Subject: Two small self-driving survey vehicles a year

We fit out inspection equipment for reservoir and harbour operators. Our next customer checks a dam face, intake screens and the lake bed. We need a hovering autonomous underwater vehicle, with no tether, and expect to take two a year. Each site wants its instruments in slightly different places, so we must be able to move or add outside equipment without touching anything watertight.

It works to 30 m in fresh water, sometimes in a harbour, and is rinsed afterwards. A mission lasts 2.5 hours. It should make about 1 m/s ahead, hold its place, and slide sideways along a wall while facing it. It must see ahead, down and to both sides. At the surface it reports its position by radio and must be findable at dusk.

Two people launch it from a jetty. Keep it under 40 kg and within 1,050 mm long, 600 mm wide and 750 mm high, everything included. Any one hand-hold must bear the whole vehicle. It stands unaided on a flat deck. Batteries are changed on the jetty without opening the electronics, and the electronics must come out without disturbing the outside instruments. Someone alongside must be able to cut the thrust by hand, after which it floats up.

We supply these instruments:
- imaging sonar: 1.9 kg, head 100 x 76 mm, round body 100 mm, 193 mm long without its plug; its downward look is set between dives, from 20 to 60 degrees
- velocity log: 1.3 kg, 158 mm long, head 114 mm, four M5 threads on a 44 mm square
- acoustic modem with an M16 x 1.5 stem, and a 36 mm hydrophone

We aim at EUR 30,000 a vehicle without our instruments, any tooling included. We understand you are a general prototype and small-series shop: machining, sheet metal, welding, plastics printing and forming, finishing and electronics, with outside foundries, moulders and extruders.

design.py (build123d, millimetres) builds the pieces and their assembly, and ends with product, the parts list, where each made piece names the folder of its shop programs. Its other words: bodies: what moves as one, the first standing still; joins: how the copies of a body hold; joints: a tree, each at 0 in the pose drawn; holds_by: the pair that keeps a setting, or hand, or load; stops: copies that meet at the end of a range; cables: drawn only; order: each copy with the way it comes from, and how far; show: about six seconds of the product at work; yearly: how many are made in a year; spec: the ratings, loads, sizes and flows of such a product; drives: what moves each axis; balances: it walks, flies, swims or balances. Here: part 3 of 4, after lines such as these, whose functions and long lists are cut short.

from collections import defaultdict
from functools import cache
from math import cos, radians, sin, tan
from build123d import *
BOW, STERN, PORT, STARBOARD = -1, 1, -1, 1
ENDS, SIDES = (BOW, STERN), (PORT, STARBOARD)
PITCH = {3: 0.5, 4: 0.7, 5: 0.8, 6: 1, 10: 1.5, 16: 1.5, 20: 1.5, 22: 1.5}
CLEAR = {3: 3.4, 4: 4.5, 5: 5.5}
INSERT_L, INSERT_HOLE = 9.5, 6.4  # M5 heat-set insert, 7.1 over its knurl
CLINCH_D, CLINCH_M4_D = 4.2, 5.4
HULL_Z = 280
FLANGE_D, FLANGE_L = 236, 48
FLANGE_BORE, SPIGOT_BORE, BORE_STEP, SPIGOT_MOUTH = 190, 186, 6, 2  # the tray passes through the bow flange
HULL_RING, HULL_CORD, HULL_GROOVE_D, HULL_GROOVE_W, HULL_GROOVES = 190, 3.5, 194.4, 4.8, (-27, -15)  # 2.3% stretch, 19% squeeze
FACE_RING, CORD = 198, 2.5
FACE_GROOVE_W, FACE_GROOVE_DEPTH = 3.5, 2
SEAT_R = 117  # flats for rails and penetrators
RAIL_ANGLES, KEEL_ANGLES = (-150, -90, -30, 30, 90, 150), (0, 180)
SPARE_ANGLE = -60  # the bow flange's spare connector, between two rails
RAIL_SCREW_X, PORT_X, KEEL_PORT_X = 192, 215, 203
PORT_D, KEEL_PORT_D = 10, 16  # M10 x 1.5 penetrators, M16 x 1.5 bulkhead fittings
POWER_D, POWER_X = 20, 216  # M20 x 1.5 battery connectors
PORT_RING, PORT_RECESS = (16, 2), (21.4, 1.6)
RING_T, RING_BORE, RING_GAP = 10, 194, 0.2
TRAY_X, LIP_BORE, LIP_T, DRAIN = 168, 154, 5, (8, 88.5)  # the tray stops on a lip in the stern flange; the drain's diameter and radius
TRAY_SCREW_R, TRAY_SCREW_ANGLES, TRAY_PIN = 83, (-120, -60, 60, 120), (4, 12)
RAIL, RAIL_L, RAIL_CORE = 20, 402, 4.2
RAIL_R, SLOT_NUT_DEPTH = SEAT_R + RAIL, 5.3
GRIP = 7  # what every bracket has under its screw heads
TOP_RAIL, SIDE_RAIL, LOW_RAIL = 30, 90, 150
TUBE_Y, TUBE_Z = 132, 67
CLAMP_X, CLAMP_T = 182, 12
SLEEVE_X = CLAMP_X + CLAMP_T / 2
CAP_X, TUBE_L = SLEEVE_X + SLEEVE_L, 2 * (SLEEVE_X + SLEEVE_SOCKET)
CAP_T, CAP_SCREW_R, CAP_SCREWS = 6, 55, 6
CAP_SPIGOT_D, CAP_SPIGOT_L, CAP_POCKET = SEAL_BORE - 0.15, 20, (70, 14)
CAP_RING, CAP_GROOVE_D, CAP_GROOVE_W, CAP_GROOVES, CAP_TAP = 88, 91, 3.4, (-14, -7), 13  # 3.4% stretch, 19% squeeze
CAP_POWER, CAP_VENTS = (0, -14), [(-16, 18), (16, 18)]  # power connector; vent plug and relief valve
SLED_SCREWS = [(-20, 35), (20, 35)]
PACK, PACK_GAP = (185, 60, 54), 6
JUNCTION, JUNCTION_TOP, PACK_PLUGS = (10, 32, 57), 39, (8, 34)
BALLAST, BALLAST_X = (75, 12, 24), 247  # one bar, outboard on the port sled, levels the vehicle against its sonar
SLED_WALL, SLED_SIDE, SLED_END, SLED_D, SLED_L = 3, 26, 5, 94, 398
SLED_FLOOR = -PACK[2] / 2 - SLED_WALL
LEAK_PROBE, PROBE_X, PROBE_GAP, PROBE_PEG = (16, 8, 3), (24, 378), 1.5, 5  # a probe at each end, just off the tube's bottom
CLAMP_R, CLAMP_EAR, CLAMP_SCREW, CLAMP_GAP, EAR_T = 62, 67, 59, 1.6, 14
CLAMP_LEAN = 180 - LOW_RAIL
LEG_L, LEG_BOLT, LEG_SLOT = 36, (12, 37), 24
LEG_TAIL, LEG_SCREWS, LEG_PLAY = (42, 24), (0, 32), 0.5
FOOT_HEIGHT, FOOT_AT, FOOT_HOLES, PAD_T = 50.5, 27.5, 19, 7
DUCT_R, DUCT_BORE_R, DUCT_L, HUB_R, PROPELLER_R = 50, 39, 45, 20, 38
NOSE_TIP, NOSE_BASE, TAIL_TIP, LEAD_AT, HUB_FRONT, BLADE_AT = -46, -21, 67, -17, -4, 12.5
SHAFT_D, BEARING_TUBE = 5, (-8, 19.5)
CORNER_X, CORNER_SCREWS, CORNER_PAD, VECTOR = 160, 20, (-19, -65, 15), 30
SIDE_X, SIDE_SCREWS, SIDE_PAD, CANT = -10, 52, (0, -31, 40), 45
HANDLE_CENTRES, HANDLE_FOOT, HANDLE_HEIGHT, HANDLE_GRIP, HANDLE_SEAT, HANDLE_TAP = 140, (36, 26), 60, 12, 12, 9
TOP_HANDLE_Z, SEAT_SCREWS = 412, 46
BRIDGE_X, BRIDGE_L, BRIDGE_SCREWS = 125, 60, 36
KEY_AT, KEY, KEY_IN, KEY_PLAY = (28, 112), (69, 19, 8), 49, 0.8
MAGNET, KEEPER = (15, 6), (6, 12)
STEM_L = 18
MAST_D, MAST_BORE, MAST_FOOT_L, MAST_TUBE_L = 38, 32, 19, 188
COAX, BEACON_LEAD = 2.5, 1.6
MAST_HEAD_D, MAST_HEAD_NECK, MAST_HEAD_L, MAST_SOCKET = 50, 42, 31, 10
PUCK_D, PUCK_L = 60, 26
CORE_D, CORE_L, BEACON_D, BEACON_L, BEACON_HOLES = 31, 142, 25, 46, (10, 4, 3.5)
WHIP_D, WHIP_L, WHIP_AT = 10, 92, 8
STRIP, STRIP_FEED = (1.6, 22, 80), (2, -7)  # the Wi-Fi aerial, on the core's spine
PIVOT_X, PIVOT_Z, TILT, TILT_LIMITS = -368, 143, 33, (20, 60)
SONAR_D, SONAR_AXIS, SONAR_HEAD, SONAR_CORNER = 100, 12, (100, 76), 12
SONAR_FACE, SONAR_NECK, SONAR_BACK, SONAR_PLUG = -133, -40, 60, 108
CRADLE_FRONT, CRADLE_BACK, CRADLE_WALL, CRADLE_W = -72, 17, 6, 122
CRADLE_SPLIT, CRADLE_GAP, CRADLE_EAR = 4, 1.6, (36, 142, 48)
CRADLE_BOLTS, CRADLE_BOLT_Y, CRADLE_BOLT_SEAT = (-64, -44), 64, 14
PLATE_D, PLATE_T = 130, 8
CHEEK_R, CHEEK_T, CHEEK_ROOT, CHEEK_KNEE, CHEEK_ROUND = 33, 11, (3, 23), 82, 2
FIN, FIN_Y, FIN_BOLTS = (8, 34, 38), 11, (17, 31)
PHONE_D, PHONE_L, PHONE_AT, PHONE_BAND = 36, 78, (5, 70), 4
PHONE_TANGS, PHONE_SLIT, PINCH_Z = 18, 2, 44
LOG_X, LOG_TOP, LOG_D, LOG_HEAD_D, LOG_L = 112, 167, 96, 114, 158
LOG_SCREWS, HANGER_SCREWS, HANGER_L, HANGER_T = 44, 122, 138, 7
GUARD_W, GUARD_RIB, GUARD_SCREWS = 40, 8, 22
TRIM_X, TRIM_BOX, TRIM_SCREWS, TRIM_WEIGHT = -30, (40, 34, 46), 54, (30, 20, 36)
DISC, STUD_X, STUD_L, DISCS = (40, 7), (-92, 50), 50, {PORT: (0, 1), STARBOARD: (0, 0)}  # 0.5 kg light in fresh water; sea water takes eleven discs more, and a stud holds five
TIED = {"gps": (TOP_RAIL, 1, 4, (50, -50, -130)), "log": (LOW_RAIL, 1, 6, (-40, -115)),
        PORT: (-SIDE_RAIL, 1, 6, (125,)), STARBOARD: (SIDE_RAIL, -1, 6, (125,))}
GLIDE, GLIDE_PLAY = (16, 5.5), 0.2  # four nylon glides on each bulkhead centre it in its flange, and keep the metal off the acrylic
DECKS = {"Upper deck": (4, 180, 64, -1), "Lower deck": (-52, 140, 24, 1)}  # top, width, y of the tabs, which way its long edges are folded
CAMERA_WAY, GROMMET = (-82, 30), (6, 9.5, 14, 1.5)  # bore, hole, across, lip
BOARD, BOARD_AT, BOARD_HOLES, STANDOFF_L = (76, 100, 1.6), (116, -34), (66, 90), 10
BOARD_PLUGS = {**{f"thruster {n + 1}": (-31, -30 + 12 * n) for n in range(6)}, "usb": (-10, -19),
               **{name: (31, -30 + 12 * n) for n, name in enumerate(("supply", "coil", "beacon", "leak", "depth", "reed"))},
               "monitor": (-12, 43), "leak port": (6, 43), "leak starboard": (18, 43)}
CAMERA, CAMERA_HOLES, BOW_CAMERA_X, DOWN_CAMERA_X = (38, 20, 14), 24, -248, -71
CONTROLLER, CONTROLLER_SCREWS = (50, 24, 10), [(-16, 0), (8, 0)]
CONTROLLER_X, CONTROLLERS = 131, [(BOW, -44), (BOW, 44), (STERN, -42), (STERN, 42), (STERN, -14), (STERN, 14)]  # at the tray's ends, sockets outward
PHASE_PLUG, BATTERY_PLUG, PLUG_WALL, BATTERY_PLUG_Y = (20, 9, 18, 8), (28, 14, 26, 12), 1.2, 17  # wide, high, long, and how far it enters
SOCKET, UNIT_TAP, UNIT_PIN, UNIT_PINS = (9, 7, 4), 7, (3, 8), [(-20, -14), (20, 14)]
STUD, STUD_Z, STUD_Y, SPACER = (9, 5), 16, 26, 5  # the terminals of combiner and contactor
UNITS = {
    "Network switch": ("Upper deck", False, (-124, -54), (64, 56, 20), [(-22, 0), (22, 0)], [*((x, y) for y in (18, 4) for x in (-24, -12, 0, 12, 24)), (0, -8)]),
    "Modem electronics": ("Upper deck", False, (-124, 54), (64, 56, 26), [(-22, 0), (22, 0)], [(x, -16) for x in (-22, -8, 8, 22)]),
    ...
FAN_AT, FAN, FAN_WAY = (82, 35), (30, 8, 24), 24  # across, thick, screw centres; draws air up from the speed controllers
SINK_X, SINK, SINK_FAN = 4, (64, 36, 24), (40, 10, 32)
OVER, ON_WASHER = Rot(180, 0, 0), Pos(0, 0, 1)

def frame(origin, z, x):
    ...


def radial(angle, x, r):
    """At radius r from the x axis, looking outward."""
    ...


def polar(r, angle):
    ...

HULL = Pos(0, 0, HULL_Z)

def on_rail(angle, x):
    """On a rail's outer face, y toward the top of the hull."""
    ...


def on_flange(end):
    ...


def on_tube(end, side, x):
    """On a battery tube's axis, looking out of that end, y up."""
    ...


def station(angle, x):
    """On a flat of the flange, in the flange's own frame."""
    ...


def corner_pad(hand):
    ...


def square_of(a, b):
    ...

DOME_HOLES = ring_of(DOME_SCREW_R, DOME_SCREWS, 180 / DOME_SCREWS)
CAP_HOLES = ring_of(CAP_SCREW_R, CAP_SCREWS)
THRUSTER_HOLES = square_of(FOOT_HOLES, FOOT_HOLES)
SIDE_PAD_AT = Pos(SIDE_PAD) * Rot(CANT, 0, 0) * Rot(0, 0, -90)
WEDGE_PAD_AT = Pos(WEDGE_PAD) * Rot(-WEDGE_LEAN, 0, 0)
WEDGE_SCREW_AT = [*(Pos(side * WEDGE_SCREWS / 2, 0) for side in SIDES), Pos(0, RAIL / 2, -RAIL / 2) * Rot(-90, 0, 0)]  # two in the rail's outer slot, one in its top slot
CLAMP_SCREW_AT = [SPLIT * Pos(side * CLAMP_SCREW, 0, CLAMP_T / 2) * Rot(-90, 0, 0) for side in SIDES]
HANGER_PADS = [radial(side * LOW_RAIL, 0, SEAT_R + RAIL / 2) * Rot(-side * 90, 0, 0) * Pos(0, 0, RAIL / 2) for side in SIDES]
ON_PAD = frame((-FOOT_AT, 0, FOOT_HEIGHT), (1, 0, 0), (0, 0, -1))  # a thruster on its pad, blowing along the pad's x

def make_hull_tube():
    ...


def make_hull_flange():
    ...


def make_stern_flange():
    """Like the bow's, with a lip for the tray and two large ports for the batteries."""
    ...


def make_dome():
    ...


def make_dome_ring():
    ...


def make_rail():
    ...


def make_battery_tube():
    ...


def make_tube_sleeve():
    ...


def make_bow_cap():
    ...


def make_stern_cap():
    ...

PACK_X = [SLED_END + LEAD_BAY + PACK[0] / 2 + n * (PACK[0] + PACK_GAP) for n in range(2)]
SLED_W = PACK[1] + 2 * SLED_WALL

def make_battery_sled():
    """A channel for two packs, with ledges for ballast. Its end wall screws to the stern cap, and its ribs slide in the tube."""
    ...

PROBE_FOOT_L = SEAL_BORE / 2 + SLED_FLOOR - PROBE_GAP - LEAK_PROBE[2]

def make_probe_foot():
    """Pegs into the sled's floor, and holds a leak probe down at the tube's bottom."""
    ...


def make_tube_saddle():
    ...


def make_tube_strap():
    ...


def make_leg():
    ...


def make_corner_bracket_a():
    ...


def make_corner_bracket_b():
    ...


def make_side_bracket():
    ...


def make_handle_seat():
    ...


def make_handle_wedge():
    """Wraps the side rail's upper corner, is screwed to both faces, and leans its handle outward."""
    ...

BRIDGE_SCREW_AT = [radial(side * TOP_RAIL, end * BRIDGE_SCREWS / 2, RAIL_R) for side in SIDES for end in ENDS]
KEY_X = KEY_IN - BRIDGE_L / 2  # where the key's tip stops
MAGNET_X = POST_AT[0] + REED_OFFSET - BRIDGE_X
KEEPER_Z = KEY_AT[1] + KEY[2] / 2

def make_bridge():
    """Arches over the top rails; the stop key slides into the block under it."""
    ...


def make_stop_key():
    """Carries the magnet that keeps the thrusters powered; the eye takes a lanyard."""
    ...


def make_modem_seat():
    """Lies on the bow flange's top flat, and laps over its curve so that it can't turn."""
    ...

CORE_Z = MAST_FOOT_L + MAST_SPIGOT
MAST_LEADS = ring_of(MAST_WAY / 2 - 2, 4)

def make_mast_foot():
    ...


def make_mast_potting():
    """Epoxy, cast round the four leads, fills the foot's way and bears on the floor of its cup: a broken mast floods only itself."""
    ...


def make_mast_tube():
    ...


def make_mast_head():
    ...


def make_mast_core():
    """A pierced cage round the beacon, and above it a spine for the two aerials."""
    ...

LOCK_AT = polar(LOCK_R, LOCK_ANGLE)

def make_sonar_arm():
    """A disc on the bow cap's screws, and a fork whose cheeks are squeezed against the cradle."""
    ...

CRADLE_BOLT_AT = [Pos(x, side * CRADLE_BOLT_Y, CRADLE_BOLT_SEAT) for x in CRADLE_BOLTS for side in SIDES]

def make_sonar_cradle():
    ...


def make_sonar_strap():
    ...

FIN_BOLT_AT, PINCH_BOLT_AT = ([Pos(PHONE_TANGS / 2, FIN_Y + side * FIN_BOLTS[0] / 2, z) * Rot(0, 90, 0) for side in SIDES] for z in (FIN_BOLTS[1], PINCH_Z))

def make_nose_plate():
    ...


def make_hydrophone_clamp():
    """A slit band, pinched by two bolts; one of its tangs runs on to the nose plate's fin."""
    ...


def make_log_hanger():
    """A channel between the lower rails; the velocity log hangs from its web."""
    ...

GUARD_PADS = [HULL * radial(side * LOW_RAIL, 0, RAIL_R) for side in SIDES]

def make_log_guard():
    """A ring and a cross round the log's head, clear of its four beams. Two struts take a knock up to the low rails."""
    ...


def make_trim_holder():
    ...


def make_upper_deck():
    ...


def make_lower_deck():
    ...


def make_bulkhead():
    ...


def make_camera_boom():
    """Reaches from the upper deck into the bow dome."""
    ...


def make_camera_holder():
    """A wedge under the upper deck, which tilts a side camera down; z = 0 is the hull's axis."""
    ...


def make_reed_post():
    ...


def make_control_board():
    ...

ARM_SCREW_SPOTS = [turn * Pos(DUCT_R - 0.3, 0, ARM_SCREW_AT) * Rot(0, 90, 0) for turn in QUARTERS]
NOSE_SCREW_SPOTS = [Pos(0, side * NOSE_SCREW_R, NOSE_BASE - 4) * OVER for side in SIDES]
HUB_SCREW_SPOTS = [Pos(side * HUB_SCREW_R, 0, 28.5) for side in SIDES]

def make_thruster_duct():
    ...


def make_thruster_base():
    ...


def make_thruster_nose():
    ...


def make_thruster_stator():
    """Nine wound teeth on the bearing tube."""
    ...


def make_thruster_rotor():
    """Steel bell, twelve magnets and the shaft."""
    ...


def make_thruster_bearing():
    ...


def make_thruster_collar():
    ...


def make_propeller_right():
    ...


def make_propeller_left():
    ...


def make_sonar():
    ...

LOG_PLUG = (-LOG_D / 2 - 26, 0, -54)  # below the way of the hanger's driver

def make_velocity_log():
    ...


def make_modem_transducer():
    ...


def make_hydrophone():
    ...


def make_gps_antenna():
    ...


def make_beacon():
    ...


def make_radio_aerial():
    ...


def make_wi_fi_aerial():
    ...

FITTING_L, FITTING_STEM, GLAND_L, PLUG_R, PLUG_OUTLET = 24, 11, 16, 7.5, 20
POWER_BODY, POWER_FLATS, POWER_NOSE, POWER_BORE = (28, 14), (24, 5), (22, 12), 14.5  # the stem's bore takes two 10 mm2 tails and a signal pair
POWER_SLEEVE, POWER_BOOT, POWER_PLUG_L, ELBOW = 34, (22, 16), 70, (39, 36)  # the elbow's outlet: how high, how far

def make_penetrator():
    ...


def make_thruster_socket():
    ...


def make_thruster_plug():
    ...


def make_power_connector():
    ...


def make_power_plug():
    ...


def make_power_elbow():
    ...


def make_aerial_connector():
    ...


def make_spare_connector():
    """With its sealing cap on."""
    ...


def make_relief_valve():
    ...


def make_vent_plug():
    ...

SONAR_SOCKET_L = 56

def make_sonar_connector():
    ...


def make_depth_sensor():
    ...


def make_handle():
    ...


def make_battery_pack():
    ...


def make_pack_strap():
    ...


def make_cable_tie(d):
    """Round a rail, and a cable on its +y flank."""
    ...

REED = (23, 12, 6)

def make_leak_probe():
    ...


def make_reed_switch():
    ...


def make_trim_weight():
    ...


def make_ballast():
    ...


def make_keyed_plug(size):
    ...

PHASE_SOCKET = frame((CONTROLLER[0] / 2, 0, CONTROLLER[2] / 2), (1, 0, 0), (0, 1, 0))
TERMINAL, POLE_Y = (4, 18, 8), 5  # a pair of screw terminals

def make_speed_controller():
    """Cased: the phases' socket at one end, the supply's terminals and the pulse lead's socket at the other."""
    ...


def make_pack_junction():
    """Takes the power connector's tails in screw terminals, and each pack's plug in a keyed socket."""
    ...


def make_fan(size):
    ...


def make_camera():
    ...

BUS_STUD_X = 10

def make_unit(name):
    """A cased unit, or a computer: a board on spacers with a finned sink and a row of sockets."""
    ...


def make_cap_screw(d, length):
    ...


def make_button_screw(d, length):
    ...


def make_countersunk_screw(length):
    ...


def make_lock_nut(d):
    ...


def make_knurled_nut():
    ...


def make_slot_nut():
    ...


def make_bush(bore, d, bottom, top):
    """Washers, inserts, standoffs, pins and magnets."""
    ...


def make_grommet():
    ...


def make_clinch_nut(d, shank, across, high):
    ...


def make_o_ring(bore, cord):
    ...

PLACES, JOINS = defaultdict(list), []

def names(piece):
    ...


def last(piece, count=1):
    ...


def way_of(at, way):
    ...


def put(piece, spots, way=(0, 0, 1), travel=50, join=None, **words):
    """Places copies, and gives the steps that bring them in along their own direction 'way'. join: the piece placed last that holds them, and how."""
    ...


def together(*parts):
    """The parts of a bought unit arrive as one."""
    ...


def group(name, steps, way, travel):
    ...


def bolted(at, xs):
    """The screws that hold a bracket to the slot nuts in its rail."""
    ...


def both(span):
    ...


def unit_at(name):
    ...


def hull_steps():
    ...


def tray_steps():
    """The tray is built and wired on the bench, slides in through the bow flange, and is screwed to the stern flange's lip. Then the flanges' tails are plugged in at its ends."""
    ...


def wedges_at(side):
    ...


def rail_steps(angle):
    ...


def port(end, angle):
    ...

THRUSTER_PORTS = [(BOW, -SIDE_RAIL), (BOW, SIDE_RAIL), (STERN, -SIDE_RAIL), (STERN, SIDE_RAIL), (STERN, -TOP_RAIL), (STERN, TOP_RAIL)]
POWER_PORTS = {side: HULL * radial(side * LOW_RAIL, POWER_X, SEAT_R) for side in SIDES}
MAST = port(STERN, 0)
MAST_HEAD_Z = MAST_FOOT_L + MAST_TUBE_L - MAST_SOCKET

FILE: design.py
def mast_steps():
    steps = put("Mast foot", MAST) + put("Mast potting", MAST * Pos(0, 0, CORE_Z), join=("Mast foot", "glue"), in_place="poured")
    steps += put("Beacon", MAST * Pos(0, 0, CORE_Z), join=("Mast foot", "glue"))
    steps += put("Mast core", MAST * Pos(0, 0, CORE_Z), travel=60, join=("Mast foot", "glue"))
    steps += put("Radio aerial", MAST * Pos(WHIP_AT, 0, CORE_Z + BEACON_L + 6), travel=100, join=("Mast core", "glue"))
    steps += put("Wi-Fi aerial", MAST * Pos(0, 0, CORE_Z + BEACON_L + 12), travel=100, join=("Mast core", "glue"))
    steps += put("Mast tube", MAST * Pos(0, 0, MAST_FOOT_L), travel=200, join=("Mast foot", "glue"))
    steps += put("Mast head", MAST * Pos(0, 0, MAST_HEAD_Z), join=("Mast tube", "glue"))
    return steps + put("GPS antenna", MAST * Pos(0, 0, MAST_HEAD_Z + MAST_HEAD_L))


def port_steps():
    steps = put("Port O-ring", [port(end, a) * Pos(0, 0, -PORT_RECESS[1] / 2) for end in ENDS for a in KEEL_ANGLES], travel=10)
    for end, angle in THRUSTER_PORTS:
        steps += together(put("Thruster socket", port(end, angle)), put("Thruster plug", port(end, angle)))
    steps += put("Penetrator", [port(BOW, side * LOW_RAIL) for side in SIDES]) + put("Aerial connector", port(BOW, TOP_RAIL)) + put("Spare connector", port(BOW, SPARE_ANGLE)) + put("Vent plug", port(BOW, -TOP_RAIL))
    steps += put("Power connector", list(POWER_PORTS.values())) + put("Power elbow", list(POWER_PORTS.values()), travel=15)
    steps += put("Sonar connector", port(BOW, 180)) + put("Depth sensor", port(STERN, 180))
    steps += put("Modem seat", port(BOW, 0)) + put("Modem transducer", port(BOW, 0))
    return steps + group("mast", mast_steps(), (0, 0, 1), 40)


def dome_steps(end):
    at = on_flange(end) * Pos(0, 0, FLANGE_L)
    steps = put("Dome O-ring", at * Pos(0, 0, -FACE_GROOVE_DEPTH / 2), travel=70) + put("Dome", at, travel=70) + put("Dome ring", at, travel=110)
    return steps + put("Dome screw", [at * Pos(x, y, RING_T) for x, y in DOME_HOLES], travel=25)


LOG = Pos(LOG_X, 0, LOG_TOP)


def keel_steps():
    hanger = HULL * Pos(LOG_X, 0)
    steps = put("Velocity log", LOG) + put("Log hanger", hanger)
    steps += put("Bracket screw", [LOG * Pos(x, y, HANGER_T - 3) for x, y in square_of(LOG_SCREWS, LOG_SCREWS)], travel=20)
    steps = group("velocity log", steps, (0, 0, -1), 40)
    for pad in HANGER_PADS:
        steps += bolted(hanger * pad, both(HANGER_SCREWS))
    steps += put("Log guard", Pos(LOG_X, 0), (0, 0, -1), 170)
    for pad in GUARD_PADS:
        steps += bolted(Pos(LOG_X, 0) * pad, both(GUARD_SCREWS))
    for side in SIDES:
        for x, count in zip(STUD_X, DISCS[side]):
            at = on_rail(side * LOW_RAIL, x)
            steps += put("Trim stud", at * Pos(0, 0, STUD_L - SLOT_NUT_DEPTH), travel=10)
            for n in range(count):
                steps += put("Trim disc", at * Pos(0, 0, n * DISC[1]))
            steps += put("Trim nut", at * Pos(0, 0, count * DISC[1]))
    trim = on_rail(-LOW_RAIL, TRIM_X)
    weight = put("Trim holder", trim) + put("Trim weight", trim * Pos(0, 0, 1), (0, 0, -1), join=("Trim holder", "glue"))
    return steps + group("trim weight", weight, way_of(trim, (0, 0, 1)), 30) + bolted(trim, both(TRIM_SCREWS))


def cap_steps(piece, at):
    rings = [at * Pos(0, 0, z + CAP_GROOVE_W / 2) for z in CAP_GROOVES]
    return put(piece, at) + put("Cap O-ring", rings[1], (0, 0, -1)) + put("Cap O-ring", rings[0], (0, 0, -1))


def sled_at(side):
    return Pos(CAP_X - CAP_SPIGOT_L, side * TUBE_Y, TUBE_Z) * Rot(0, 0, 180)


def battery_steps(side):
    """The packs come out aft with the stern cap, their leads still plugged in."""
    bow, stern, sled = on_tube(BOW, side, CAP_X), on_tube(STERN, side, CAP_X), sled_at(side)
    steps = put("Battery tube", on_tube(STERN, side, 0)) + put("Tube sleeve", [on_tube(end, side, SLEEVE_X) for end in ENDS], join=("Battery tube", "glue"))
    vent, relief = (stern * Pos(x, y, CAP_T) for x, y in CAP_VENTS)
    packs = cap_steps("Stern cap", stern) + put("Power connector", stern * Pos(*CAP_POWER, CAP_T)) + put("Vent plug", vent) + put("Relief valve", relief)
    packs += put("Battery sled", sled, (1, 0, 0)) + put("Sled screw", [sled * Pos(SLED_END, y, z) * Rot(0, 90, 0) for y, z in SLED_SCREWS], travel=20)
    packs += put("Pack junction", sled * Pos(SLED_END, 0), travel=70, join=("Battery sled", "glue"))
    for x in PROBE_X:
        packs += put("Probe foot", sled * Pos(x, 0, SLED_FLOOR), (0, 0, -1), 10, join=("Battery sled", "glue"))
        packs += put("Leak probe", sled * Pos(x, 0, SLED_FLOOR - PROBE_FOOT_L) * OVER, join=("Probe foot", "glue"))
    if side == PORT:
        packs += put("Ballast", sled * Pos(BALLAST_X, (SLED_W + BALLAST[1]) / 2, -BALLAST[2] / 2), join=("Battery sled", "glue"))
    for x in PACK_X:
        packs += put("Battery pack", sled * Pos(x, 0), travel=70) + put("Pack strap", sled * Pos(x, 0), join=("Battery pack", "tie"), in_place="tied")
        JOINS.append([*last("Pack strap"), *last("Battery sled"), "tie"])
    steps += group(f"packs {side}", packs, (1, 0, 0), 440) + put("Stern cap screw", [stern * Pos(x, y, CAP_T) for x, y in CAP_HOLES], travel=25)
    steps += put("Power plug", stern * Pos(*CAP_POWER, CAP_T), travel=15)
    steps += group(f"bow cap {side}", cap_steps("Bow cap", bow), (-1, 0, 0), 40)
    for end in ENDS:
        at = frame((end * CLAMP_X + side * CLAMP_T / 2, side * TUBE_Y, TUBE_Z), (-side, 0, 0), (0, -side, 0))
        across = tuple(polar(1, 90 - CLAMP_LEAN))
        steps += put("Tube saddle", at, (-across[0], -across[1], 0), 70, join=("Battery tube", "clamp"))
        steps += put("Tube strap", at, (*across, 0), 70, join=("Battery tube", "clamp"))
        steps += put("Clamp screw", [at * screw * Pos(0, 0, EAR_T + CLAMP_GAP / 2) for screw in CLAMP_SCREW_AT], travel=35)
    return steps


def leg_steps(side):
    legs = [HULL * radial(side * LOW_RAIL, end * CLAMP_X, RAIL_R) * Rot(0, 0, 180 * (end == STERN)) for end in ENDS]
    steps = put("Leg", legs) + bolted(legs[0], LEG_SCREWS) + bolted(legs[1], LEG_SCREWS)
    steps += group(f"battery housing {side}", battery_steps(side), way_of(legs[0], (0, 0, 1)), 60)
    bolts = [leg * Pos(-LEG_L / 2, y * LEG_BOLT[0], LEG_BOLT[1]) * Rot(0, -90, 0) for leg in legs for y in SIDES]
    nuts = [bolt * Pos(0, 0, -LEG_L) * OVER for bolt in bolts]
    steps += put("Washer", bolts, travel=90) + put("Washer", nuts) + put("Leg bolt", [at * ON_WASHER for at in bolts]) + put("Leg nut", [at * ON_WASHER for at in nuts], travel=12)
    face = on_tube(BOW, side, CAP_X + CAP_T)
    seats = [face * Pos(x, y, PLATE_T) for x, y in CAP_HOLES]
    steps += put("Nose plate" if side == PORT else "Sonar arm", face) + put("Washer", seats, travel=35)
    return steps + put("Bow cap screw", [at * ON_WASHER for at in seats], travel=35)


THRUSTERS, ROTORS = {}, {}


def thruster_steps(name, bracket, at, pad, screws, hand):
    """A thruster is screwed to its bracket, and the bracket to the side rail."""
    axis = THRUSTERS[name] = at * pad * ON_PAD
    front, back = BEARING_TUBE
    fixed = [put("Thruster duct", axis), put("Thruster base", axis), put("Thruster nose", axis), put("Thruster stator", axis),
             put("Thruster bearing", [axis * Pos(0, 0, back), axis * Pos(0, 0, front) * OVER]),
             put("Duct screw", [axis * spot for spot in ARM_SCREW_SPOTS]), put("Nose screw", [axis * spot for spot in NOSE_SCREW_SPOTS])]
    turning = [put("Thruster rotor", axis), put("Thruster collar", axis), put("Propeller right" if hand > 0 else "Propeller left", axis),
               put("Hub screw", [axis * spot for spot in HUB_SCREW_SPOTS])]
    ROTORS[name] = together(*turning)[0]["put"]
    steps = together(*fixed, *turning) + put(bracket, at, way_of(pad, (0, 0, -1)), 30)
    steps += put("Thruster screw", [at * pad * Pos(x, y, -PAD_T) * OVER for x, y in THRUSTER_HOLES], travel=80)
    return group(name, steps, way_of(at, (0, 0, 1)), 40) + bolted(at, both(screws))


def drive_steps():
    steps = []
    for end, fore in ((BOW, "bow"), (STERN, "stern")):
        for side, beam in ((PORT, "port"), (STARBOARD, "starboard")):
            pad = corner_pad(end * side) * Rot(0, 0, 180 * (side == STARBOARD))
            bracket = "Corner bracket A" if end == side else "Corner bracket B"
            steps += thruster_steps(f"{fore} {beam}", bracket, on_rail(side * SIDE_RAIL, end * CORNER_X), pad, CORNER_SCREWS, end * side)
    for side, beam in ((PORT, "port"), (STARBOARD, "starboard")):
        steps += thruster_steps(f"side {beam}", "Side bracket", on_rail(side * SIDE_RAIL, SIDE_X), SIDE_PAD_AT, SIDE_SCREWS, side)
    return steps


def handle_steps(piece, feet, screws, handle):
    steps = []
    for at in feet:
        steps += put(piece, at, travel=30) + put("Bracket screw", [at * screw * Pos(0, 0, GRIP) for screw in screws], travel=20)
    return steps + put("Handle", handle) + put("Handle screw", [handle * Pos(x, 0, HANDLE_SEAT) for x in both(HANDLE_CENTRES)])


def deck_fitting_steps():
    steps = handle_steps("Handle seat", [on_rail(side * TOP_RAIL, 0) for side in SIDES], [Pos(x, 0) for x in both(SEAT_SCREWS)], Pos(0, 0, TOP_HANDLE_Z) * Rot(0, 0, 90))
    for side in SIDES:
        steps += handle_steps("Handle wedge", wedges_at(side), WEDGE_SCREW_AT, on_rail(side * SIDE_RAIL, SIDE_X) * WEDGE_PAD_AT)
    bridge = HULL * Pos(BRIDGE_X, 0)
    key = bridge * Pos(KEY_X, KEY_AT[0], KEY_AT[1] - KEY[2] / 2)
    steps += put("Bridge", bridge) + put("Bracket screw", [bridge * at * Pos(0, 0, GRIP) for at in BRIDGE_SCREW_AT], travel=20)
    steps += put("Keeper", bridge * Pos(MAGNET_X, KEY_AT[0], KEEPER_Z), join=("Bridge", "glue"))
    magnet = put("Stop key", key) + put("Magnet", key * Pos(MAGNET_X - KEY_X, 0, KEY[2] - MAGNET[1]), join=("Stop key", "glue"))
    JOINS.append(["Magnet-1", "Keeper-1", "magnet"])
    return steps + group("stop key", magnet, (-1, 0, 0), KEY_IN + 2)


SONAR = Pos(PIVOT_X, TUBE_Y, PIVOT_Z) * Rot(0, -TILT, 0)
NOSE = on_tube(BOW, PORT, CAP_X + CAP_T)
PHONE = NOSE * Pos(0, *PHONE_AT) * Rot(-90, 0, 0)


def bow_steps():
    sides = [SONAR * Pos(x, side * CRADLE_W / 2, z) * Rot(-side * 90, 0, 0) for x, z in ((0, 0), LOCK_AT) for side in SIDES]
    bolts = [SONAR * at for at in CRADLE_BOLT_AT]
    sonar = put("Sonar cradle", SONAR) + put("Insert", sides, travel=15, join=("Sonar cradle", "press"))
    sonar += put("Sonar", SONAR, (0, 0, -1), 110) + put("Sonar strap", SONAR, (0, 0, -1))
    sonar += put("Cradle bolt", bolts, travel=60) + put("Clamp nut", [bolt * Pos(0, 0, CRADLE_SPLIT - CRADLE_EAR[2] / 2 - CRADLE_BOLT_SEAT) * OVER for bolt in bolts], travel=15)
    steps = group("sonar", sonar, (-1, 0, 0), 160) + put("Washer", [at * Pos(0, 0, CHEEK_T) for at in sides], travel=10)
    steps += put("Wave washer", [at * Pos(0, 0, CHEEK_T + 1) for at in sides], travel=10)
    steps += put("Tilt screw", [at * Pos(0, 0, CHEEK_T + 1.5) for at in sides], travel=25)
    tilting = ["Sonar-1", "Sonar cradle-1", "Sonar strap-1", *last("Insert", 4), *names("Cradle bolt"), *names("Clamp nut"), *last("Washer", 4),
               *names("Wave washer"), *names("Tilt screw")]
    steps += put("Hydrophone clamp", NOSE) + put("Hydrophone", PHONE, travel=70, join=("Hydrophone clamp", "clamp"))
    for bolt, spots, grip in (("Fin bolt", FIN_BOLT_AT, (PHONE_TANGS + FIN[0]) / 2), ("Clamp bolt", PINCH_BOLT_AT, PHONE_TANGS)):
        steps += put(bolt, [NOSE * at for at in spots]) + put("Clamp nut", [NOSE * at * Pos(0, 0, -grip) * OVER for at in spots], travel=15)
    return steps, tilting


def beside_rail(name, x):
    angle, flank, d, _ = TIED[name]
    return (HULL * radial(angle, x, SEAT_R + RAIL / 2) * Pos(0, flank * (RAIL + d) / 2)).position


def tie_steps():
    steps = []
    for angle, flank, d, xs in TIED.values():
        piece = "Cable tie" if d > 4 else "Aerial lead tie"
        steps += put(piece, [HULL * radial(angle, x, SEAT_R + RAIL / 2) * Rot(0, 0, 180 * (flank < 0)) for x in xs], in_place="tied")
        JOINS.extend([name, f"Rail-{RAIL_ANGLES.index(angle) + 1}", "tie"] for name in last(piece, len(xs)))
    return steps


# For service only the domes come off: the plugs at the tray's ends are pulled, its four screws undone, and it slides out at the bow.
ORDER = hull_steps() + port_steps() + [step for angle in RAIL_ANGLES for step in rail_steps(angle)] + tray_steps() + dome_steps(BOW) + dome_steps(STERN)
ORDER += keel_steps() + leg_steps(PORT) + leg_steps(STARBOARD) + drive_steps() + deck_fitting_steps()
BOW_STEPS, TILTING = bow_steps()
ORDER += BOW_STEPS + tie_steps()


# ---------------------------------------------------------------- cables

BLACK, RED, WHITE, YELLOW, BLUE, GREY = (f"{colour} rubber" for colour in ("black", "#b0202a", "white", "#e0c820", "#2f78c8", "#8a8c90"))


def lead(d, finish, *corners, tilts=False, bend=6):
    """A cable along straight runs, rounded at each corner to 'bend' times its diameter, or less where the runs are too short."""
    p = [Vector(c) for c in corners]
    p = [p[0], *(b for a, b, c in zip(p, p[1:], p[2:]) if (b - a).get_angle(c - b) > 1), p[-1]]
    ways = [(b - a).normalized() for a, b in zip(p, p[1:])]
    halves = [0, *(tan(radians(a.get_angle(b)) / 2) for a, b in zip(ways, ways[1:])), 0]
    room = [((b - a).length - 1) / max(u + v, 0.01) for a, b, u, v in zip(p, p[1:], halves, halves[1:])]
    points = [(p[0], ways[0])]
    for n in range(1, len(p) - 1):
        r = min(room[n - 1], room[n], bend * d)
        before, after = ways[n - 1], ways[n]
        middle = p[n] + (after - before).normalized() * r * ((1 + halves[n] ** 2) ** 0.5 - 1)
        points += [(p[n] - before * r * halves[n], before), (middle, (before + after).normalized()), (p[n] + after * r * halves[n], after)]
    points = [a for a, b in zip(points, [*points[1:], (p[-1], None)]) if a is points[0] or (a[0] - b[0]).length > 2] + [(p[-1], ways[-1])]
    return {"d": d, "finish": finish, "through": [["sonar" if tilts and not n else "hull", [round(v, 2) for v in at], [round(v, 3) for v in way]] for n, (at, way) in enumerate(points)]}


def spot(at, x=0, y=0, z=0):
    return (at * Pos(x, y, z)).position


def inside(x, y, h):
    return Vector(x, y, HULL_Z + h)


def level(p, h):
    return inside(p.X, p.Y, h)


def socket(name, n):
    return spot(unit_at(name), *UNITS[name][5][n], UNITS[name][3][2] + SOCKET[2])


def plug(name):
    return spot(PLACES["Control board"][0], *BOARD_PLUGS[name], BOARD[2])


def arch(a, b, h):
    return a, level(a, h), level(b, h), b


def riser(a, low, slot, b, h):
    """From a unit on the lower deck, through a slot in the upper deck, to a socket above."""
    return a, level(a, low), *arch(inside(*slot, low), b, h)


def terminal(name, x, y, z):
    return spot(unit_at(name), x, y, z)

def thruster_cables():
    mid, bus = DECKS["Lower deck"][0] + CONTROLLER[2] / 2, UNITS["Bus block"][3][0] / 2 + TERMINAL[0]
    cables = []
    for (name, axis), (end, angle), (_, y), controller, header in zip(THRUSTERS.items(), THRUSTER_PORTS, CONTROLLERS, PLACES["Speed controller"], (5, 6, 1, 4, 2, 3)):
        side, at = (PORT if angle < 0 else STARBOARD), port(end, angle)
        way = {"bow": [spot(axis, HUB_R + 24, 0, LEAD_AT)],
               "stern": [spot(axis, HUB_R + 46, 0, LEAD_AT), (152, side * 110, 212), (PORT_X, side * 113, 218), (PORT_X, side * 137, 250)],
               "side": [spot(axis, HUB_R + 22, 0, LEAD_AT), (88, side * 200, 272), (92, side * 160, 297), beside_rail(side, 100), beside_rail(side, 160), spot(at, 0, side * 36, PLUG_OUTLET)]}[name.split()[0]]
        cables.append(lead(6, BLACK, spot(axis, HUB_R, 0, LEAD_AT), *way, spot(at, 0, side * PLUG_R, PLUG_OUTLET)))
        entry = spot(at, z=abs(y) / sin(radians(abs(angle))) - SEAT_R)
        cables.append(lead(6, BLACK, spot(at, z=-STEM_L), entry, level(entry, mid), spot(controller * PHASE_SOCKET, z=PHASE_PLUG[2])))
        for dy, colour in ((-POLE_Y, RED), (POLE_Y, BLACK)):
            cables.append(lead(3.2, colour, inside(end * bus, y + dy, mid), inside(end * (CONTROLLER_X - CONTROLLER[0] / 2 - TERMINAL[0]), y + dy, mid)))
        pin, to = spot(controller, (SOCKET[0] - CONTROLLER[0]) / 2, 0, CONTROLLER[2] + SOCKET[2] / 2), plug(f"thruster {header}")
        slot = (-74, y - side * 4) if end == BOW else (46, 6 * header - 59)
        turns = [Vector(x, side * min(abs(y), 34), pin.Z) for x in (98, 70 - 3 * header) if end == STERN]
        cables.append(lead(2, WHITE, pin, *turns, Vector(*slot, pin.Z), *arch(inside(*slot, 8), to, 56 if end == BOW else 32 + 3 * header)[1:]))
    return cables


def supply_cables():
    cables = []
    for side in SIDES:
        cap, hull, sled = on_tube(STERN, side, CAP_X) * Pos(*CAP_POWER, CAP_T), POWER_PORTS[side], sled_at(side)
        cables.append(lead(13, WHITE, spot(cap, z=POWER_PLUG_L), spot(cap, z=250), spot(hull, 150, 0, ELBOW[0]), spot(hull, ELBOW[1], 0, ELBOW[0]), bend=3.2))
        battery = spot(PLACES["Battery plug"][side < 0], z=BATTERY_PLUG[2])
        for pole, colour in ((-1, RED), (1, BLACK)):
            tail = spot(cap, 3.2 * pole)
            cables.append(lead(6, colour, tail, Vector(spot(sled, SLED_END).X, tail.Y, tail.Z)))
            knee = battery + (POWER_X + 3.2 * pole - battery.X, side * 3.2 * pole, 0)
            cables.append(lead(6, colour, spot(hull, 3.2 * pole), spot(hull, 3.2 * pole, 0, -60), knee, battery + (0, side * 3.2 * pole, 0)))
            for x, beam in zip((PACK_X[0] - 20, PACK_X[1] - 70), SIDES):
                y = beam * PACK_PLUGS[0] + 2.4 * pole
                way = [(x, y, PACK[2] / 2), (x, y, 42), (60, y, 42), (36, y, PACK_PLUGS[1]), (SLED_END + JUNCTION[0] + 2, y, PACK_PLUGS[1])]
                cables.append(lead(4.5, colour, *(spot(sled, *p) for p in way), bend=3))
        aft, fore = PLACES["Leak probe"][2 + side:4 + side]
        tip = lambda probe, end: spot(probe, end * LEAK_PROBE[0] / 2, 0, LEAK_PROBE[2] / 2)
        cables += [lead(2, BLUE, tip(aft, 1), tip(fore, -1)),
                   lead(2, BLUE, tip(aft, -1), spot(sled, 10, 0, -44.5), spot(sled, -4, 0, -28), spot(sled, -4, 0, CAP_POWER[1] - 5), spot(cap, 0, -5))]
        probes = plug("leak port" if side == PORT else "leak starboard")
        cables.append(lead(2, BLUE, spot(hull, 0, 5.5), spot(hull, 0, 5.5, -40), inside(200, side * 28, -52), inside(200, side * 28, -10), inside(196, 6 + 3 * side, 46 - 3 * side), level(probes, 46 - 3 * side), probes))
    stud = lambda name, end, y: terminal(name, end * (UNITS[name][3][0] / 2 + STUD[1]), -y, STUD_Z)
    bus = lambda y: terminal("Bus block", BUS_STUD_X + STUD[0] / 2, y, UNITS["Bus block"][3][2] + STUD[1])
    feed, minus, high = stud("Combiner", BOW, STUD_Y), stud("Combiner", BOW, -STUD_Y), stud("Contactor", BOW, 0).Z
    coil, monitor = terminal("Contactor", -16, -UNITS["Contactor"][3][1] / 2, 7), terminal("Combiner", UNITS["Combiner"][3][0] / 2, 0, SPACER + 3)
    lug, back, across, along = minus + (STUD[1] / 2, 0, -STUD[0] / 2), socket("Converter", 6), high - 19, high - 4.4  # the converter's return crosses under the studs, and runs beside its feed
    return cables + [
        lead(9, RED, stud("Combiner", BOW, 0), stud("Contactor", STERN, 0)),
        lead(9, RED, stud("Contactor", BOW, 0), bus(0)),
        lead(9, BLACK, minus, Vector(60, -STUD_Y, high), bus(-STUD_Y)),
        lead(4, RED, feed, Vector(socket("Converter", 5).X, socket("Converter", 5).Y, high), socket("Converter", 5)),
        lead(4, BLACK, lug, (lug.X, lug.Y, across), (lug.X, STUD_Y, across), (50, STUD_Y - 2, along), (back.X, back.Y, along), back),
        lead(2.5, YELLOW, coil, *arch(Vector(coil.X, 30, coil.Z), plug("coil"), 48)),
        lead(2.5, GREY, monitor, *arch(monitor + (14, 0, 0), plug("monitor"), 34)),
        lead(3.5, RED, *arch(socket("Converter", 0), socket("Network switch", 9), 50)),
        lead(3.5, RED, *arch(socket("Converter", 1), socket("Modem electronics", 3), 62)),
        lead(3.5, RED, *arch(socket("Converter", 2), socket("Computer", 5), 70)),
        lead(3.5, RED, *riser(socket("Converter", 3), -8, (-4, 1), socket("Graphics computer", 1), 54)),
        lead(3, RED, *riser(socket("Converter", 4), -8, (24, -1), plug("supply"), 58))]


def signal_cables():
    gps, phone, log, spare = (port(BOW, a) for a in (TOP_RAIL, -LOW_RAIL, LOW_RAIL, SPARE_ANGLE))
    left, right, front, down = PLACES["Camera"]
    antenna, reed = spot(PLACES["GPS antenna"][0], 0, PUCK_D / 2 - 2.5), spot(PLACES["Reed switch"][0], -REED[0] / 2, 0, REED[2] / 2)
    whip, strip = spot(PLACES["Radio aerial"][0], z=-6), spot(PLACES["Wi-Fi aerial"][0], *STRIP_FEED)
    leak, drain = spot(PLACES["Leak probe"][0], z=LEAK_PROBE[2]), -DRAIN[1] - 2.5
    drop = lambda p, h: (level(p, h), p)
    mast = lambda n, h: (spot(MAST, *MAST_LEADS[n], CORE_Z + 12), level(spot(MAST, *MAST_LEADS[n]), h))
    vent = port(BOW, -TOP_RAIL)
    return [
        lead(7, BLACK, spot(SONAR, SONAR_PLUG, 0, SONAR_AXIS - 16), spot(SONAR, SONAR_PLUG, 0, SONAR_AXIS - 42), (-234, 60, 140), (-216, 44, 96), (-258, 5, 100), (-345, 5, 222), (-350, 56, 200), (-255, 45, 80),
             spot(port(BOW, 180), z=SONAR_SOCKET_L + 45), spot(port(BOW, 180), z=SONAR_SOCKET_L), tilts=True),
        lead(5, BLUE, spot(port(BOW, 180), z=-STEM_L), spot(port(BOW, 180), z=-46), inside(-195, -30, -35), inside(-195, -30, 48), *drop(socket("Network switch", 0), 48)),
        lead(6, BLACK, spot(LOG, *LOG_PLUG), spot(LOG, *LOG_PLUG) - (22, 0, 0), beside_rail("log", -12), beside_rail("log", -140), (-175, 22, 130), (-PORT_X, 38, 112), spot(log, z=48), spot(log, z=-48), inside(-PORT_X, 30, 58), *drop(socket("Network switch", 1), 58)),
        lead(5, WHITE, spot(PHONE, z=PHONE_L / 2 + 14), spot(PHONE, z=PHONE_L / 2 + 34), (-262, -126, 138), spot(phone, z=45), spot(phone, z=-48), inside(-PORT_X, -30, 50), *drop(socket("Modem electronics", 1), 52)),
        lead(5, BLACK, spot(port(BOW, 0), z=-STEM_L), spot(port(BOW, 0), z=-52), *drop(socket("Modem electronics", 0), 65)),
        lead(3.5, BLUE, spot(spare, z=-STEM_L), spot(spare, z=-50), *drop(socket("Network switch", 10), 40)),
        lead(4, BLACK, antenna, antenna - (0, 0, 146), (128, 60, 441), (92, 104, 402), beside_rail("gps", 72), beside_rail("gps", -150), (-178, 98, 411), spot(gps, z=FITTING_L + 22), spot(gps, z=FITTING_L)),
        lead(2.5, BLACK, spot(gps, z=-STEM_L), spot(gps, z=-50), *drop(socket("GPS receiver", 0), 40)),
        lead(1, "stainless steel", spot(vent, 6, 0, 10), spot(vent, 16, -24, 16), spot(vent, 46, -26, 20), spot(vent, 64, -RAIL / 2, RAIL - 2), bend=30),  # the vent plug's lanyard
        lead(COAX, BLACK, whip, whip - (0, 0, 10), *mast(0, 50), *drop(socket("Radio modem", 1), 42)),
        lead(COAX, BLACK, strip, strip - (0, 0, 22), *mast(3, 40), *drop(socket("Wi-Fi unit", 1), 34)),
        *(lead(BEACON_LEAD, colour, spot(MAST, *polar(10, 90 * n), CORE_Z + 24), spot(MAST, *MAST_LEADS[n], CORE_Z + 24), *mast(n, h), *drop(plug("beacon") + (0, pin, 0), h))
          for n, colour, pin, h in ((1, RED, 1.25, 58), (2, BLACK, -1.25, 61))),
        lead(3, GREY, spot(port(STERN, 180), z=-STEM_L), inside(KEEL_PORT_X, 0, 30), *drop(plug("depth"), 30)),
        lead(2, BLUE, leak, inside(152, 0, drain), inside(196, 0, drain), inside(196, -32, -24), inside(196, -32, 38), *drop(plug("leak"), 38)),
        lead(2.5, YELLOW, reed, reed - (12, 0, 0), inside(96, 8, 60), *drop(plug("reed"), 54)),
        lead(3.5, BLUE, *arch(socket("Network switch", 2), socket("Modem electronics", 2), 68)),
        lead(3.5, YELLOW, *arch(socket("Network switch", 3), socket("Graphics computer", 0), 72)),
        lead(3.5, BLUE, *arch(socket("Network switch", 4), socket("Computer", 0), 44)),
        lead(3, GREY, spot(left, -8, 12), spot(left, -8, 12, -11), inside(40, -46, -8), *arch(inside(-82, -46, -8), socket("Network switch", 8), 56)),
        lead(3, GREY, spot(right, 8, 12), spot(right, 8, 12, -11), inside(40, 46, -8), *arch(inside(-82, 46, -8), socket("Network switch", 7), 68)),
        lead(3, GREY, spot(down, -CAMERA[0] / 2, DOWN_CAMERA_X - CAMERA_WAY[0], 14), Vector(*CAMERA_WAY, spot(down, z=14).Z), inside(*CAMERA_WAY, -34), *arch(inside(-80, 34, -10), socket("Network switch", 6), 59)),
        lead(3, WHITE, spot(front, 10), spot(front, 10, 0, -14), inside(-232, -36, -15), inside(-225, -36, 42), *drop(socket("Network switch", 5), 42)),
        lead(3, BLACK, *arch(socket("Attitude unit", 0), socket("Computer", 2), 60)),
        lead(3, BLACK, *riser(socket("Gyro", 0), -2, (-70, -33), socket("Computer", 3), 52)),
        lead(3, WHITE, *arch(socket("GPS receiver", 1), socket("Computer", 1), 40)),
        lead(3, YELLOW, *arch(socket("Radio modem", 0), socket("Computer", 6), 50)),
        lead(3, BLUE, *arch(socket("Wi-Fi unit", 0), socket("Computer", 4), 76)),
        lead(2, RED, *arch(spot(PLACES["Fan"][0], -11, 11, FAN[1]), socket("Computer", 8), 40)),
        lead(2, RED, *arch(spot(PLACES["Computer fan"][0], 16, -16, SINK_FAN[1]), socket("Computer", 8), 55)),
        lead(3, BLACK, *arch(plug("usb"), socket("Computer", 7), 62))]


if __name__ == "__main__":
    assembly = Compound(children=[
        *[at * make_hull_tube() for at in PLACES["Hull tube"]],  # Hull tube
        *[at * make_dome() for at in PLACES["Dome"]],  # Dome
        *[at * make_hull_flange() for at in PLACES["Hull flange"]],  # Hull flange
        *[at * make_stern_flange() for at in PLACES["Stern flange"]],  # Stern flange
        *[at * make_dome_ring() for at in PLACES["Dome ring"]],  # Dome ring
        *[at * make_rail() for at in PLACES["Rail"]],  # Rail
        *[at * make_battery_tube() for at in PLACES["Battery tube"]],  # Battery tube
        *[at * make_tube_sleeve() for at in PLACES["Tube sleeve"]],  # Tube sleeve
        *[at * make_bow_cap() for at in PLACES["Bow cap"]],  # Bow cap
        *[at * make_stern_cap() for at in PLACES["Stern cap"]],  # Stern cap
        *[at * make_tube_saddle() for at in PLACES["Tube saddle"]],  # Tube saddle
        *[at * make_tube_strap() for at in PLACES["Tube strap"]],  # Tube strap
        *[at * make_mast_foot() for at in PLACES["Mast foot"]],  # Mast foot
        *[at * make_mast_tube() for at in PLACES["Mast tube"]],  # Mast tube
        *[at * make_mast_head() for at in PLACES["Mast head"]],  # Mast head
        *[at * make_upper_deck() for at in PLACES["Upper deck"]],  # Upper deck
        *[at * make_lower_deck() for at in PLACES["Lower deck"]],  # Lower deck
        *[at * make_bulkhead() for at in PLACES["Bulkhead"]],  # Bulkhead
        *[at * make_control_board() for at in PLACES["Control board"]],  # Control board
        *[at * make_leg() for at in PLACES["Leg"]],  # Leg
        *[at * make_corner_bracket_a() for at in PLACES["Corner bracket A"]],  # Corner bracket A
        *[at * make_corner_bracket_b() for at in PLACES["Corner bracket B"]],  # Corner bracket B
        *[at * make_bridge() for at in PLACES["Bridge"]],  # Bridge
        *[at * make_sonar_arm() for at in PLACES["Sonar arm"]],  # Sonar arm
        *[at * make_sonar_cradle() for at in PLACES["Sonar cradle"]],  # Sonar cradle
        *[at * make_sonar_strap() for at in PLACES["Sonar strap"]],  # Sonar strap
        *[at * make_nose_plate() for at in PLACES["Nose plate"]],  # Nose plate
        *[at * make_side_bracket() for at in PLACES["Side bracket"]],  # Side bracket
        *[at * make_trim_holder() for at in PLACES["Trim holder"]],  # Trim holder
        *[at * make_handle_seat() for at in PLACES["Handle seat"]],  # Handle seat
        *[at * make_handle_wedge() for at in PLACES["Handle wedge"]],  # Handle wedge
        *[at * make_modem_seat() for at in PLACES["Modem seat"]],  # Modem seat
        *[at * make_log_hanger() for at in PLACES["Log hanger"]],  # Log hanger
        *[at * make_log_guard() for at in PLACES["Log guard"]],  # Log guard
        *[at * make_battery_sled() for at in PLACES["Battery sled"]],  # Battery sled
        *[at * make_probe_foot() for at in PLACES["Probe foot"]],  # Probe foot
        *[at * make_camera_boom() for at in PLACES["Camera boom"]],  # Camera boom
        *[at * make_camera_holder() for at in PLACES["Camera holder"]],  # Camera holder
        *[at * make_reed_post() for at in PLACES["Reed post"]],  # Reed post
        *[at * make_stop_key() for at in PLACES["Stop key"]],  # Stop key
        *[at * make_mast_core() for at in PLACES["Mast core"]],  # Mast core
        *[at * make_hydrophone_clamp() for at in PLACES["Hydrophone clamp"]],  # Hydrophone clamp
        *[at * make_thruster_duct() for at in PLACES["Thruster duct"]],  # Thruster duct
        *[at * make_thruster_base() for at in PLACES["Thruster base"]],  # Thruster base
        *[at * make_thruster_nose() for at in PLACES["Thruster nose"]],  # Thruster nose
        *[at * make_thruster_stator() for at in PLACES["Thruster stator"]],  # Thruster stator
        *[at * make_thruster_bearing() for at in PLACES["Thruster bearing"]],  # Thruster bearing
        *[at * make_thruster_rotor() for at in PLACES["Thruster rotor"]],  # Thruster rotor
        *[at * make_thruster_collar() for at in PLACES["Thruster collar"]],  # Thruster collar
        *[at * make_propeller_right() for at in PLACES["Propeller right"]],  # Propeller right
        *[at * make_propeller_left() for at in PLACES["Propeller left"]],  # Propeller left
        *[at * make_countersunk_screw(10) for at in PLACES["Duct screw"]],  # Duct screw
        *[at * make_cap_screw(3, 12) for at in PLACES["Nose screw"]],  # Nose screw
        *[at * make_countersunk_screw(6) for at in PLACES["Hub screw"]],  # Hub screw
        *[at * make_sonar() for at in PLACES["Sonar"]],  # Sonar
        *[at * make_velocity_log() for at in PLACES["Velocity log"]],  # Velocity log
        *[at * make_modem_transducer() for at in PLACES["Modem transducer"]],  # Modem transducer
        *[at * make_hydrophone() for at in PLACES["Hydrophone"]],  # Hydrophone
        *[at * make_gps_antenna() for at in PLACES["GPS antenna"]],  # GPS antenna
        *[at * make_beacon() for at in PLACES["Beacon"]],  # Beacon
        *[at * make_radio_aerial() for at in PLACES["Radio aerial"]],  # Radio aerial
        *[at * make_wi_fi_aerial() for at in PLACES["Wi-Fi aerial"]],  # Wi-Fi aerial
        *[at * make_mast_potting() for at in PLACES["Mast potting"]],  # Mast potting
        *[at * make_depth_sensor() for at in PLACES["Depth sensor"]],  # Depth sensor
        *[at * make_sonar_connector() for at in PLACES["Sonar connector"]],  # Sonar connector
        *[at * make_thruster_socket() for at in PLACES["Thruster socket"]],  # Thruster socket
        *[at * make_thruster_plug() for at in PLACES["Thruster plug"]],  # Thruster plug
        *[at * make_power_connector() for at in PLACES["Power connector"]],  # Power connector
        *[at * make_power_plug() for at in PLACES["Power plug"]],  # Power plug
        *[at * make_power_elbow() for at in PLACES["Power elbow"]],  # Power elbow
        *[at * make_keyed_plug(BATTERY_PLUG) for at in PLACES["Battery plug"]],  # Battery plug
        *[at * make_keyed_plug(PHASE_PLUG) for at in PLACES["Phase plug"]],  # Phase plug
        *[at * make_aerial_connector() for at in PLACES["Aerial connector"]],  # Aerial connector
        *[at * make_spare_connector() for at in PLACES["Spare connector"]],  # Spare connector
        *[at * make_penetrator() for at in PLACES["Penetrator"]],  # Penetrator
        *[at * make_vent_plug() for at in PLACES["Vent plug"]],  # Vent plug
        *[at * make_relief_valve() for at in PLACES["Relief valve"]],  # Relief valve
        *[at * make_handle() for at in PLACES["Handle"]],  # Handle
        *[at * make_battery_pack() for at in PLACES["Battery pack"]],  # Battery pack
        *[at * make_pack_junction() for at in PLACES["Pack junction"]],  # Pack junction
        *[at * make_pack_strap() for at in PLACES["Pack strap"]],  # Pack strap
        *[at * make_trim_weight() for at in PLACES["Trim weight"]],  # Trim weight
        *[at * make_bush(CLEAR[5], DISC[0], 0, DISC[1]) for at in PLACES["Trim disc"]],  # Trim disc
        *[at * make_bush(0, 5, -STUD_L, 0) for at in PLACES["Trim stud"]],  # Trim stud
        *[at * make_knurled_nut() for at in PLACES["Trim nut"]],  # Trim nut
        *[at * make_ballast() for at in PLACES["Ballast"]],  # Ballast
        *[at * make_speed_controller() for at in PLACES["Speed controller"]],  # Speed controller
        *[at * make_camera() for at in PLACES["Camera"]],  # Camera
        *[at * make_fan(FAN) for at in PLACES["Fan"]],  # Fan
        *[at * make_fan(SINK_FAN) for at in PLACES["Computer fan"]],  # Computer fan
        *[at * make_leak_probe() for at in PLACES["Leak probe"]],  # Leak probe
        *[at * make_reed_switch() for at in PLACES["Reed switch"]],  # Reed switch
        *[at * make_unit("Network switch") for at in PLACES["Network switch"]],  # Network switch
        *[at * make_unit("Modem electronics") for at in PLACES["Modem electronics"]],  # Modem electronics
        *[at * make_unit("GPS receiver") for at in PLACES["GPS receiver"]],  # GPS receiver
        *[at * make_unit("Computer") for at in PLACES["Computer"]],  # Computer
        *[at * make_unit("Graphics computer") for at in PLACES["Graphics computer"]],  # Graphics computer
        *[at * make_unit("Radio modem") for at in PLACES["Radio modem"]],  # Radio modem
        *[at * make_unit("Wi-Fi unit") for at in PLACES["Wi-Fi unit"]],  # Wi-Fi unit
        *[at * make_unit("Attitude unit") for at in PLACES["Attitude unit"]],  # Attitude unit
        *[at * make_unit("Gyro") for at in PLACES["Gyro"]],  # Gyro
        *[at * make_unit("Converter") for at in PLACES["Converter"]],  # Converter
        *[at * make_unit("Bus block") for at in PLACES["Bus block"]],  # Bus block
        *[at * make_unit("Contactor") for at in PLACES["Contactor"]],  # Contactor
        *[at * make_unit("Combiner") for at in PLACES["Combiner"]],  # Combiner
        *[at * make_o_ring(HULL_GROOVE_D, HULL_CORD) for at in PLACES["Hull O-ring"]],  # Hull O-ring
        *[at * make_o_ring(FACE_RING, CORD) for at in PLACES["Dome O-ring"]],  # Dome O-ring
        *[at * make_o_ring(CAP_GROOVE_D, CORD) for at in PLACES["Cap O-ring"]],  # Cap O-ring
        *[at * make_o_ring(*PORT_RING) for at in PLACES["Port O-ring"]],  # Port O-ring
        *[at * make_cable_tie(6) for at in PLACES["Cable tie"]],  # Cable tie
        *[at * make_cable_tie(4) for at in PLACES["Aerial lead tie"]],  # Aerial lead tie
        *[at * make_grommet() for at in PLACES["Grommet"]],  # Grommet
        *[at * make_slot_nut() for at in PLACES["Slot nut"]],  # Slot nut
        *[at * make_bush(5, INSERT_HOLE, -INSERT_L, 0) for at in PLACES["Insert"]],  # Insert
        *[at * make_clinch_nut(3, CLINCH_D, 6.3, 1.5) for at in PLACES["Clinch nut"]],  # Clinch nut
        *[at * make_clinch_nut(4, CLINCH_M4_D, 7.9, 2) for at in PLACES["Bulkhead nut"]],  # Bulkhead nut
        *[at * make_bush(3.2, GLIDE[0], 0, GLIDE[1]) for at in PLACES["Glide"]],  # Glide
        *[at * make_bush(0, TRAY_PIN[0], 0, TRAY_PIN[1]) for at in PLACES["Tray pin"]],  # Tray pin
        *[at * make_bush(0, UNIT_PIN[0], 0, UNIT_PIN[1]) for at in PLACES["Unit pin"]],  # Unit pin
        *[at * make_bush(3, CLINCH_D, 0, STANDOFF_L) for at in PLACES["Standoff"]],  # Standoff
        *[at * make_bush(0, MAGNET[0], 0, MAGNET[1]) for at in PLACES["Magnet"]],  # Magnet
        *[at * make_bush(0, KEEPER[0], 0, KEEPER[1]) for at in PLACES["Keeper"]],  # Keeper
        *[at * make_cap_screw(5, 25) for at in PLACES["Rail screw"]],  # Rail screw
        *[at * make_cap_screw(4, 16) for at in PLACES["Dome screw"]],  # Dome screw
        *[at * make_cap_screw(4, 12) for at in PLACES["Bulkhead screw"]],  # Bulkhead screw
        *[at * make_cap_screw(4, 12) for at in PLACES["Sled screw"]],  # Sled screw
        *[at * make_cap_screw(5, 16) for at in PLACES["Stern cap screw"]],  # Stern cap screw
        *[at * make_cap_screw(5, 25) for at in PLACES["Bow cap screw"]],  # Bow cap screw
        *[at * make_cap_screw(5, 30) for at in PLACES["Clamp screw"]],  # Clamp screw
        *[at * make_cap_screw(5, 45) for at in PLACES["Leg bolt"]],  # Leg bolt
        *[at * make_cap_screw(3, 12) for at in PLACES["Thruster screw"]],  # Thruster screw
        *[at * make_cap_screw(5, 20) for at in PLACES["Handle screw"]],  # Handle screw
        *[at * make_cap_screw(4, 25) for at in PLACES["Clamp bolt"]],  # Clamp bolt
        *[at * make_cap_screw(4, 20) for at in PLACES["Fin bolt"]],  # Fin bolt
        *[at * make_cap_screw(4, 40) for at in PLACES["Cradle bolt"]],  # Cradle bolt
        *[at * make_cap_screw(5, 20) for at in PLACES["Tilt screw"]],  # Tilt screw
        *[at * make_button_screw(5, 12) for at in PLACES["Bracket screw"]],  # Bracket screw
        *[at * make_button_screw(3, 8) for at in PLACES["Tray screw"]],  # Tray screw
        *[at * make_button_screw(3, 12) for at in PLACES["Boom screw"]],  # Boom screw
        *[at * make_button_screw(3, 16) for at in PLACES["Fan screw"]],  # Fan screw
        *[at * make_button_screw(3, 8) for at in PLACES["Board screw"]],  # Board screw
        *[at * make_lock_nut(5) for at in PLACES["Leg nut"]],  # Leg nut
        *[at * make_lock_nut(4) for at in PLACES["Clamp nut"]],  # Clamp nut
        *[at * make_bush(5.3, 10, 0, 1) for at in PLACES["Washer"]],  # Washer
        *[at * make_bush(5.3, 10, 0, 0.5) for at in PLACES["Wave washer"]],  # Wave washer
    ])


def made(material, finish):
    return {"material": material, "finish": finish}


def bought(name, finish, grams=None, material=None, threads=()):
    return {"bought": name, "finish": finish, **{k: v for k, v in (("grams", grams), ("material", material), ("threads", list(threads))) if v}}


def thread(d, mouth, floor, male=False):
    return {"male": male, "d": d, "pitch": PITCH[d], "from": list(mouth), "to": list(floor)}


def threads_at(spots, d, depth):
    return [thread(d, at.position, spot(at, z=-depth)) for at in spots]


def stem(d, length=STEM_L):
    return [thread(d, (0, 0, 0), (0, 0, -length), True)]


def feet(screws):
    return [thread(3, (x, y, 0), (x, y, UNIT_TAP)) for x, y in screws]


def unit(name, title, finish, grams, more=()):
    return bought(title, finish, grams, threads=[*feet(UNITS[name][4]), *more])


def power_nose(male):
    return [thread(POWER_NOSE[0], (0, 0, POWER_BODY[1]), (0, 0, POWER_BODY[1] + POWER_NOSE[1] + (not male)), male)]


def steel(name, finish="stainless steel"):
    return bought(name, finish, material="stainless steel 316")


ALUMINIUM, SHEET = "aluminium 6061-T6", "aluminium 5052-H32"
GREY_ANODISED, DARK_ANODISED = "#737472 anodised aluminium", "#2e3033 anodised aluminium"
YELLOW_PRINT, BLUE_PRINT, BLACK_PLASTIC = "#e9e81e plastic", "#1877d2 plastic", "#1d1e21 plastic"
T200, WET_PLUG = "T200 thruster, brushless, 16 V 390 W", "right-angle wet-mate connector M10 with face seal, 3 poles 25 A"
MADE = {
    "Hull tube": made("acrylic", "clear"),
    "Dome": made("acrylic", "clear"),
    "Hull flange": made(ALUMINIUM, GREY_ANODISED),
    "Stern flange": made(ALUMINIUM, GREY_ANODISED),
    "Dome ring": made(ALUMINIUM, "#55575a anodised aluminium"),
    "Rail": made("aluminium 6063-T6", "#3c3e42 anodised aluminium"),
    "Battery tube": made(ALUMINIUM, "#63625d anodised aluminium"),
    "Tube sleeve": made(ALUMINIUM, DARK_ANODISED),
    "Bow cap": made(ALUMINIUM, DARK_ANODISED),
    "Stern cap": made(ALUMINIUM, DARK_ANODISED),
    "Tube saddle": made("acetal (POM)", "#34363a plastic"),
    "Tube strap": made("acetal (POM)", "#34363a plastic"),
    "Mast foot": made(ALUMINIUM, DARK_ANODISED),
    **{name: made(ALUMINIUM, DARK_ANODISED) for name in ("Handle seat", "Handle wedge")},
    "Mast tube": made("acrylic", "clear"),
    "Mast head": made("acrylic", "clear"),
    "Upper deck": made(SHEET, "aluminium"),
    "Lower deck": made(SHEET, "aluminium"),
    "Bulkhead": made(SHEET, "aluminium"),
    "Control board": made("FR4", "green plastic"),
    **{name: made("PETG", YELLOW_PRINT) for name in ("Leg", "Corner bracket A", "Corner bracket B", "Bridge", "Sonar arm", "Sonar cradle", "Sonar strap", "Nose plate")},
    **{name: made("PETG", BLUE_PRINT) for name in ("Side bracket", "Trim holder")},
    **{name: made("PETG", BLACK_PLASTIC) for name in ("Modem seat", "Log hanger", "Log guard", "Battery sled", "Probe foot", "Camera boom", "Camera holder", "Reed post", "Stop key")},
    "Mast core": made("PETG", "#e03a1e plastic"),
    "Hydrophone clamp": made("PETG", "white plastic"),
}
KEEL_THREADS = threads_at([station(a, KEEL_PORT_X) for a in KEEL_ANGLES], KEEL_PORT_D, SEAT_R - FLANGE_BORE / 2)
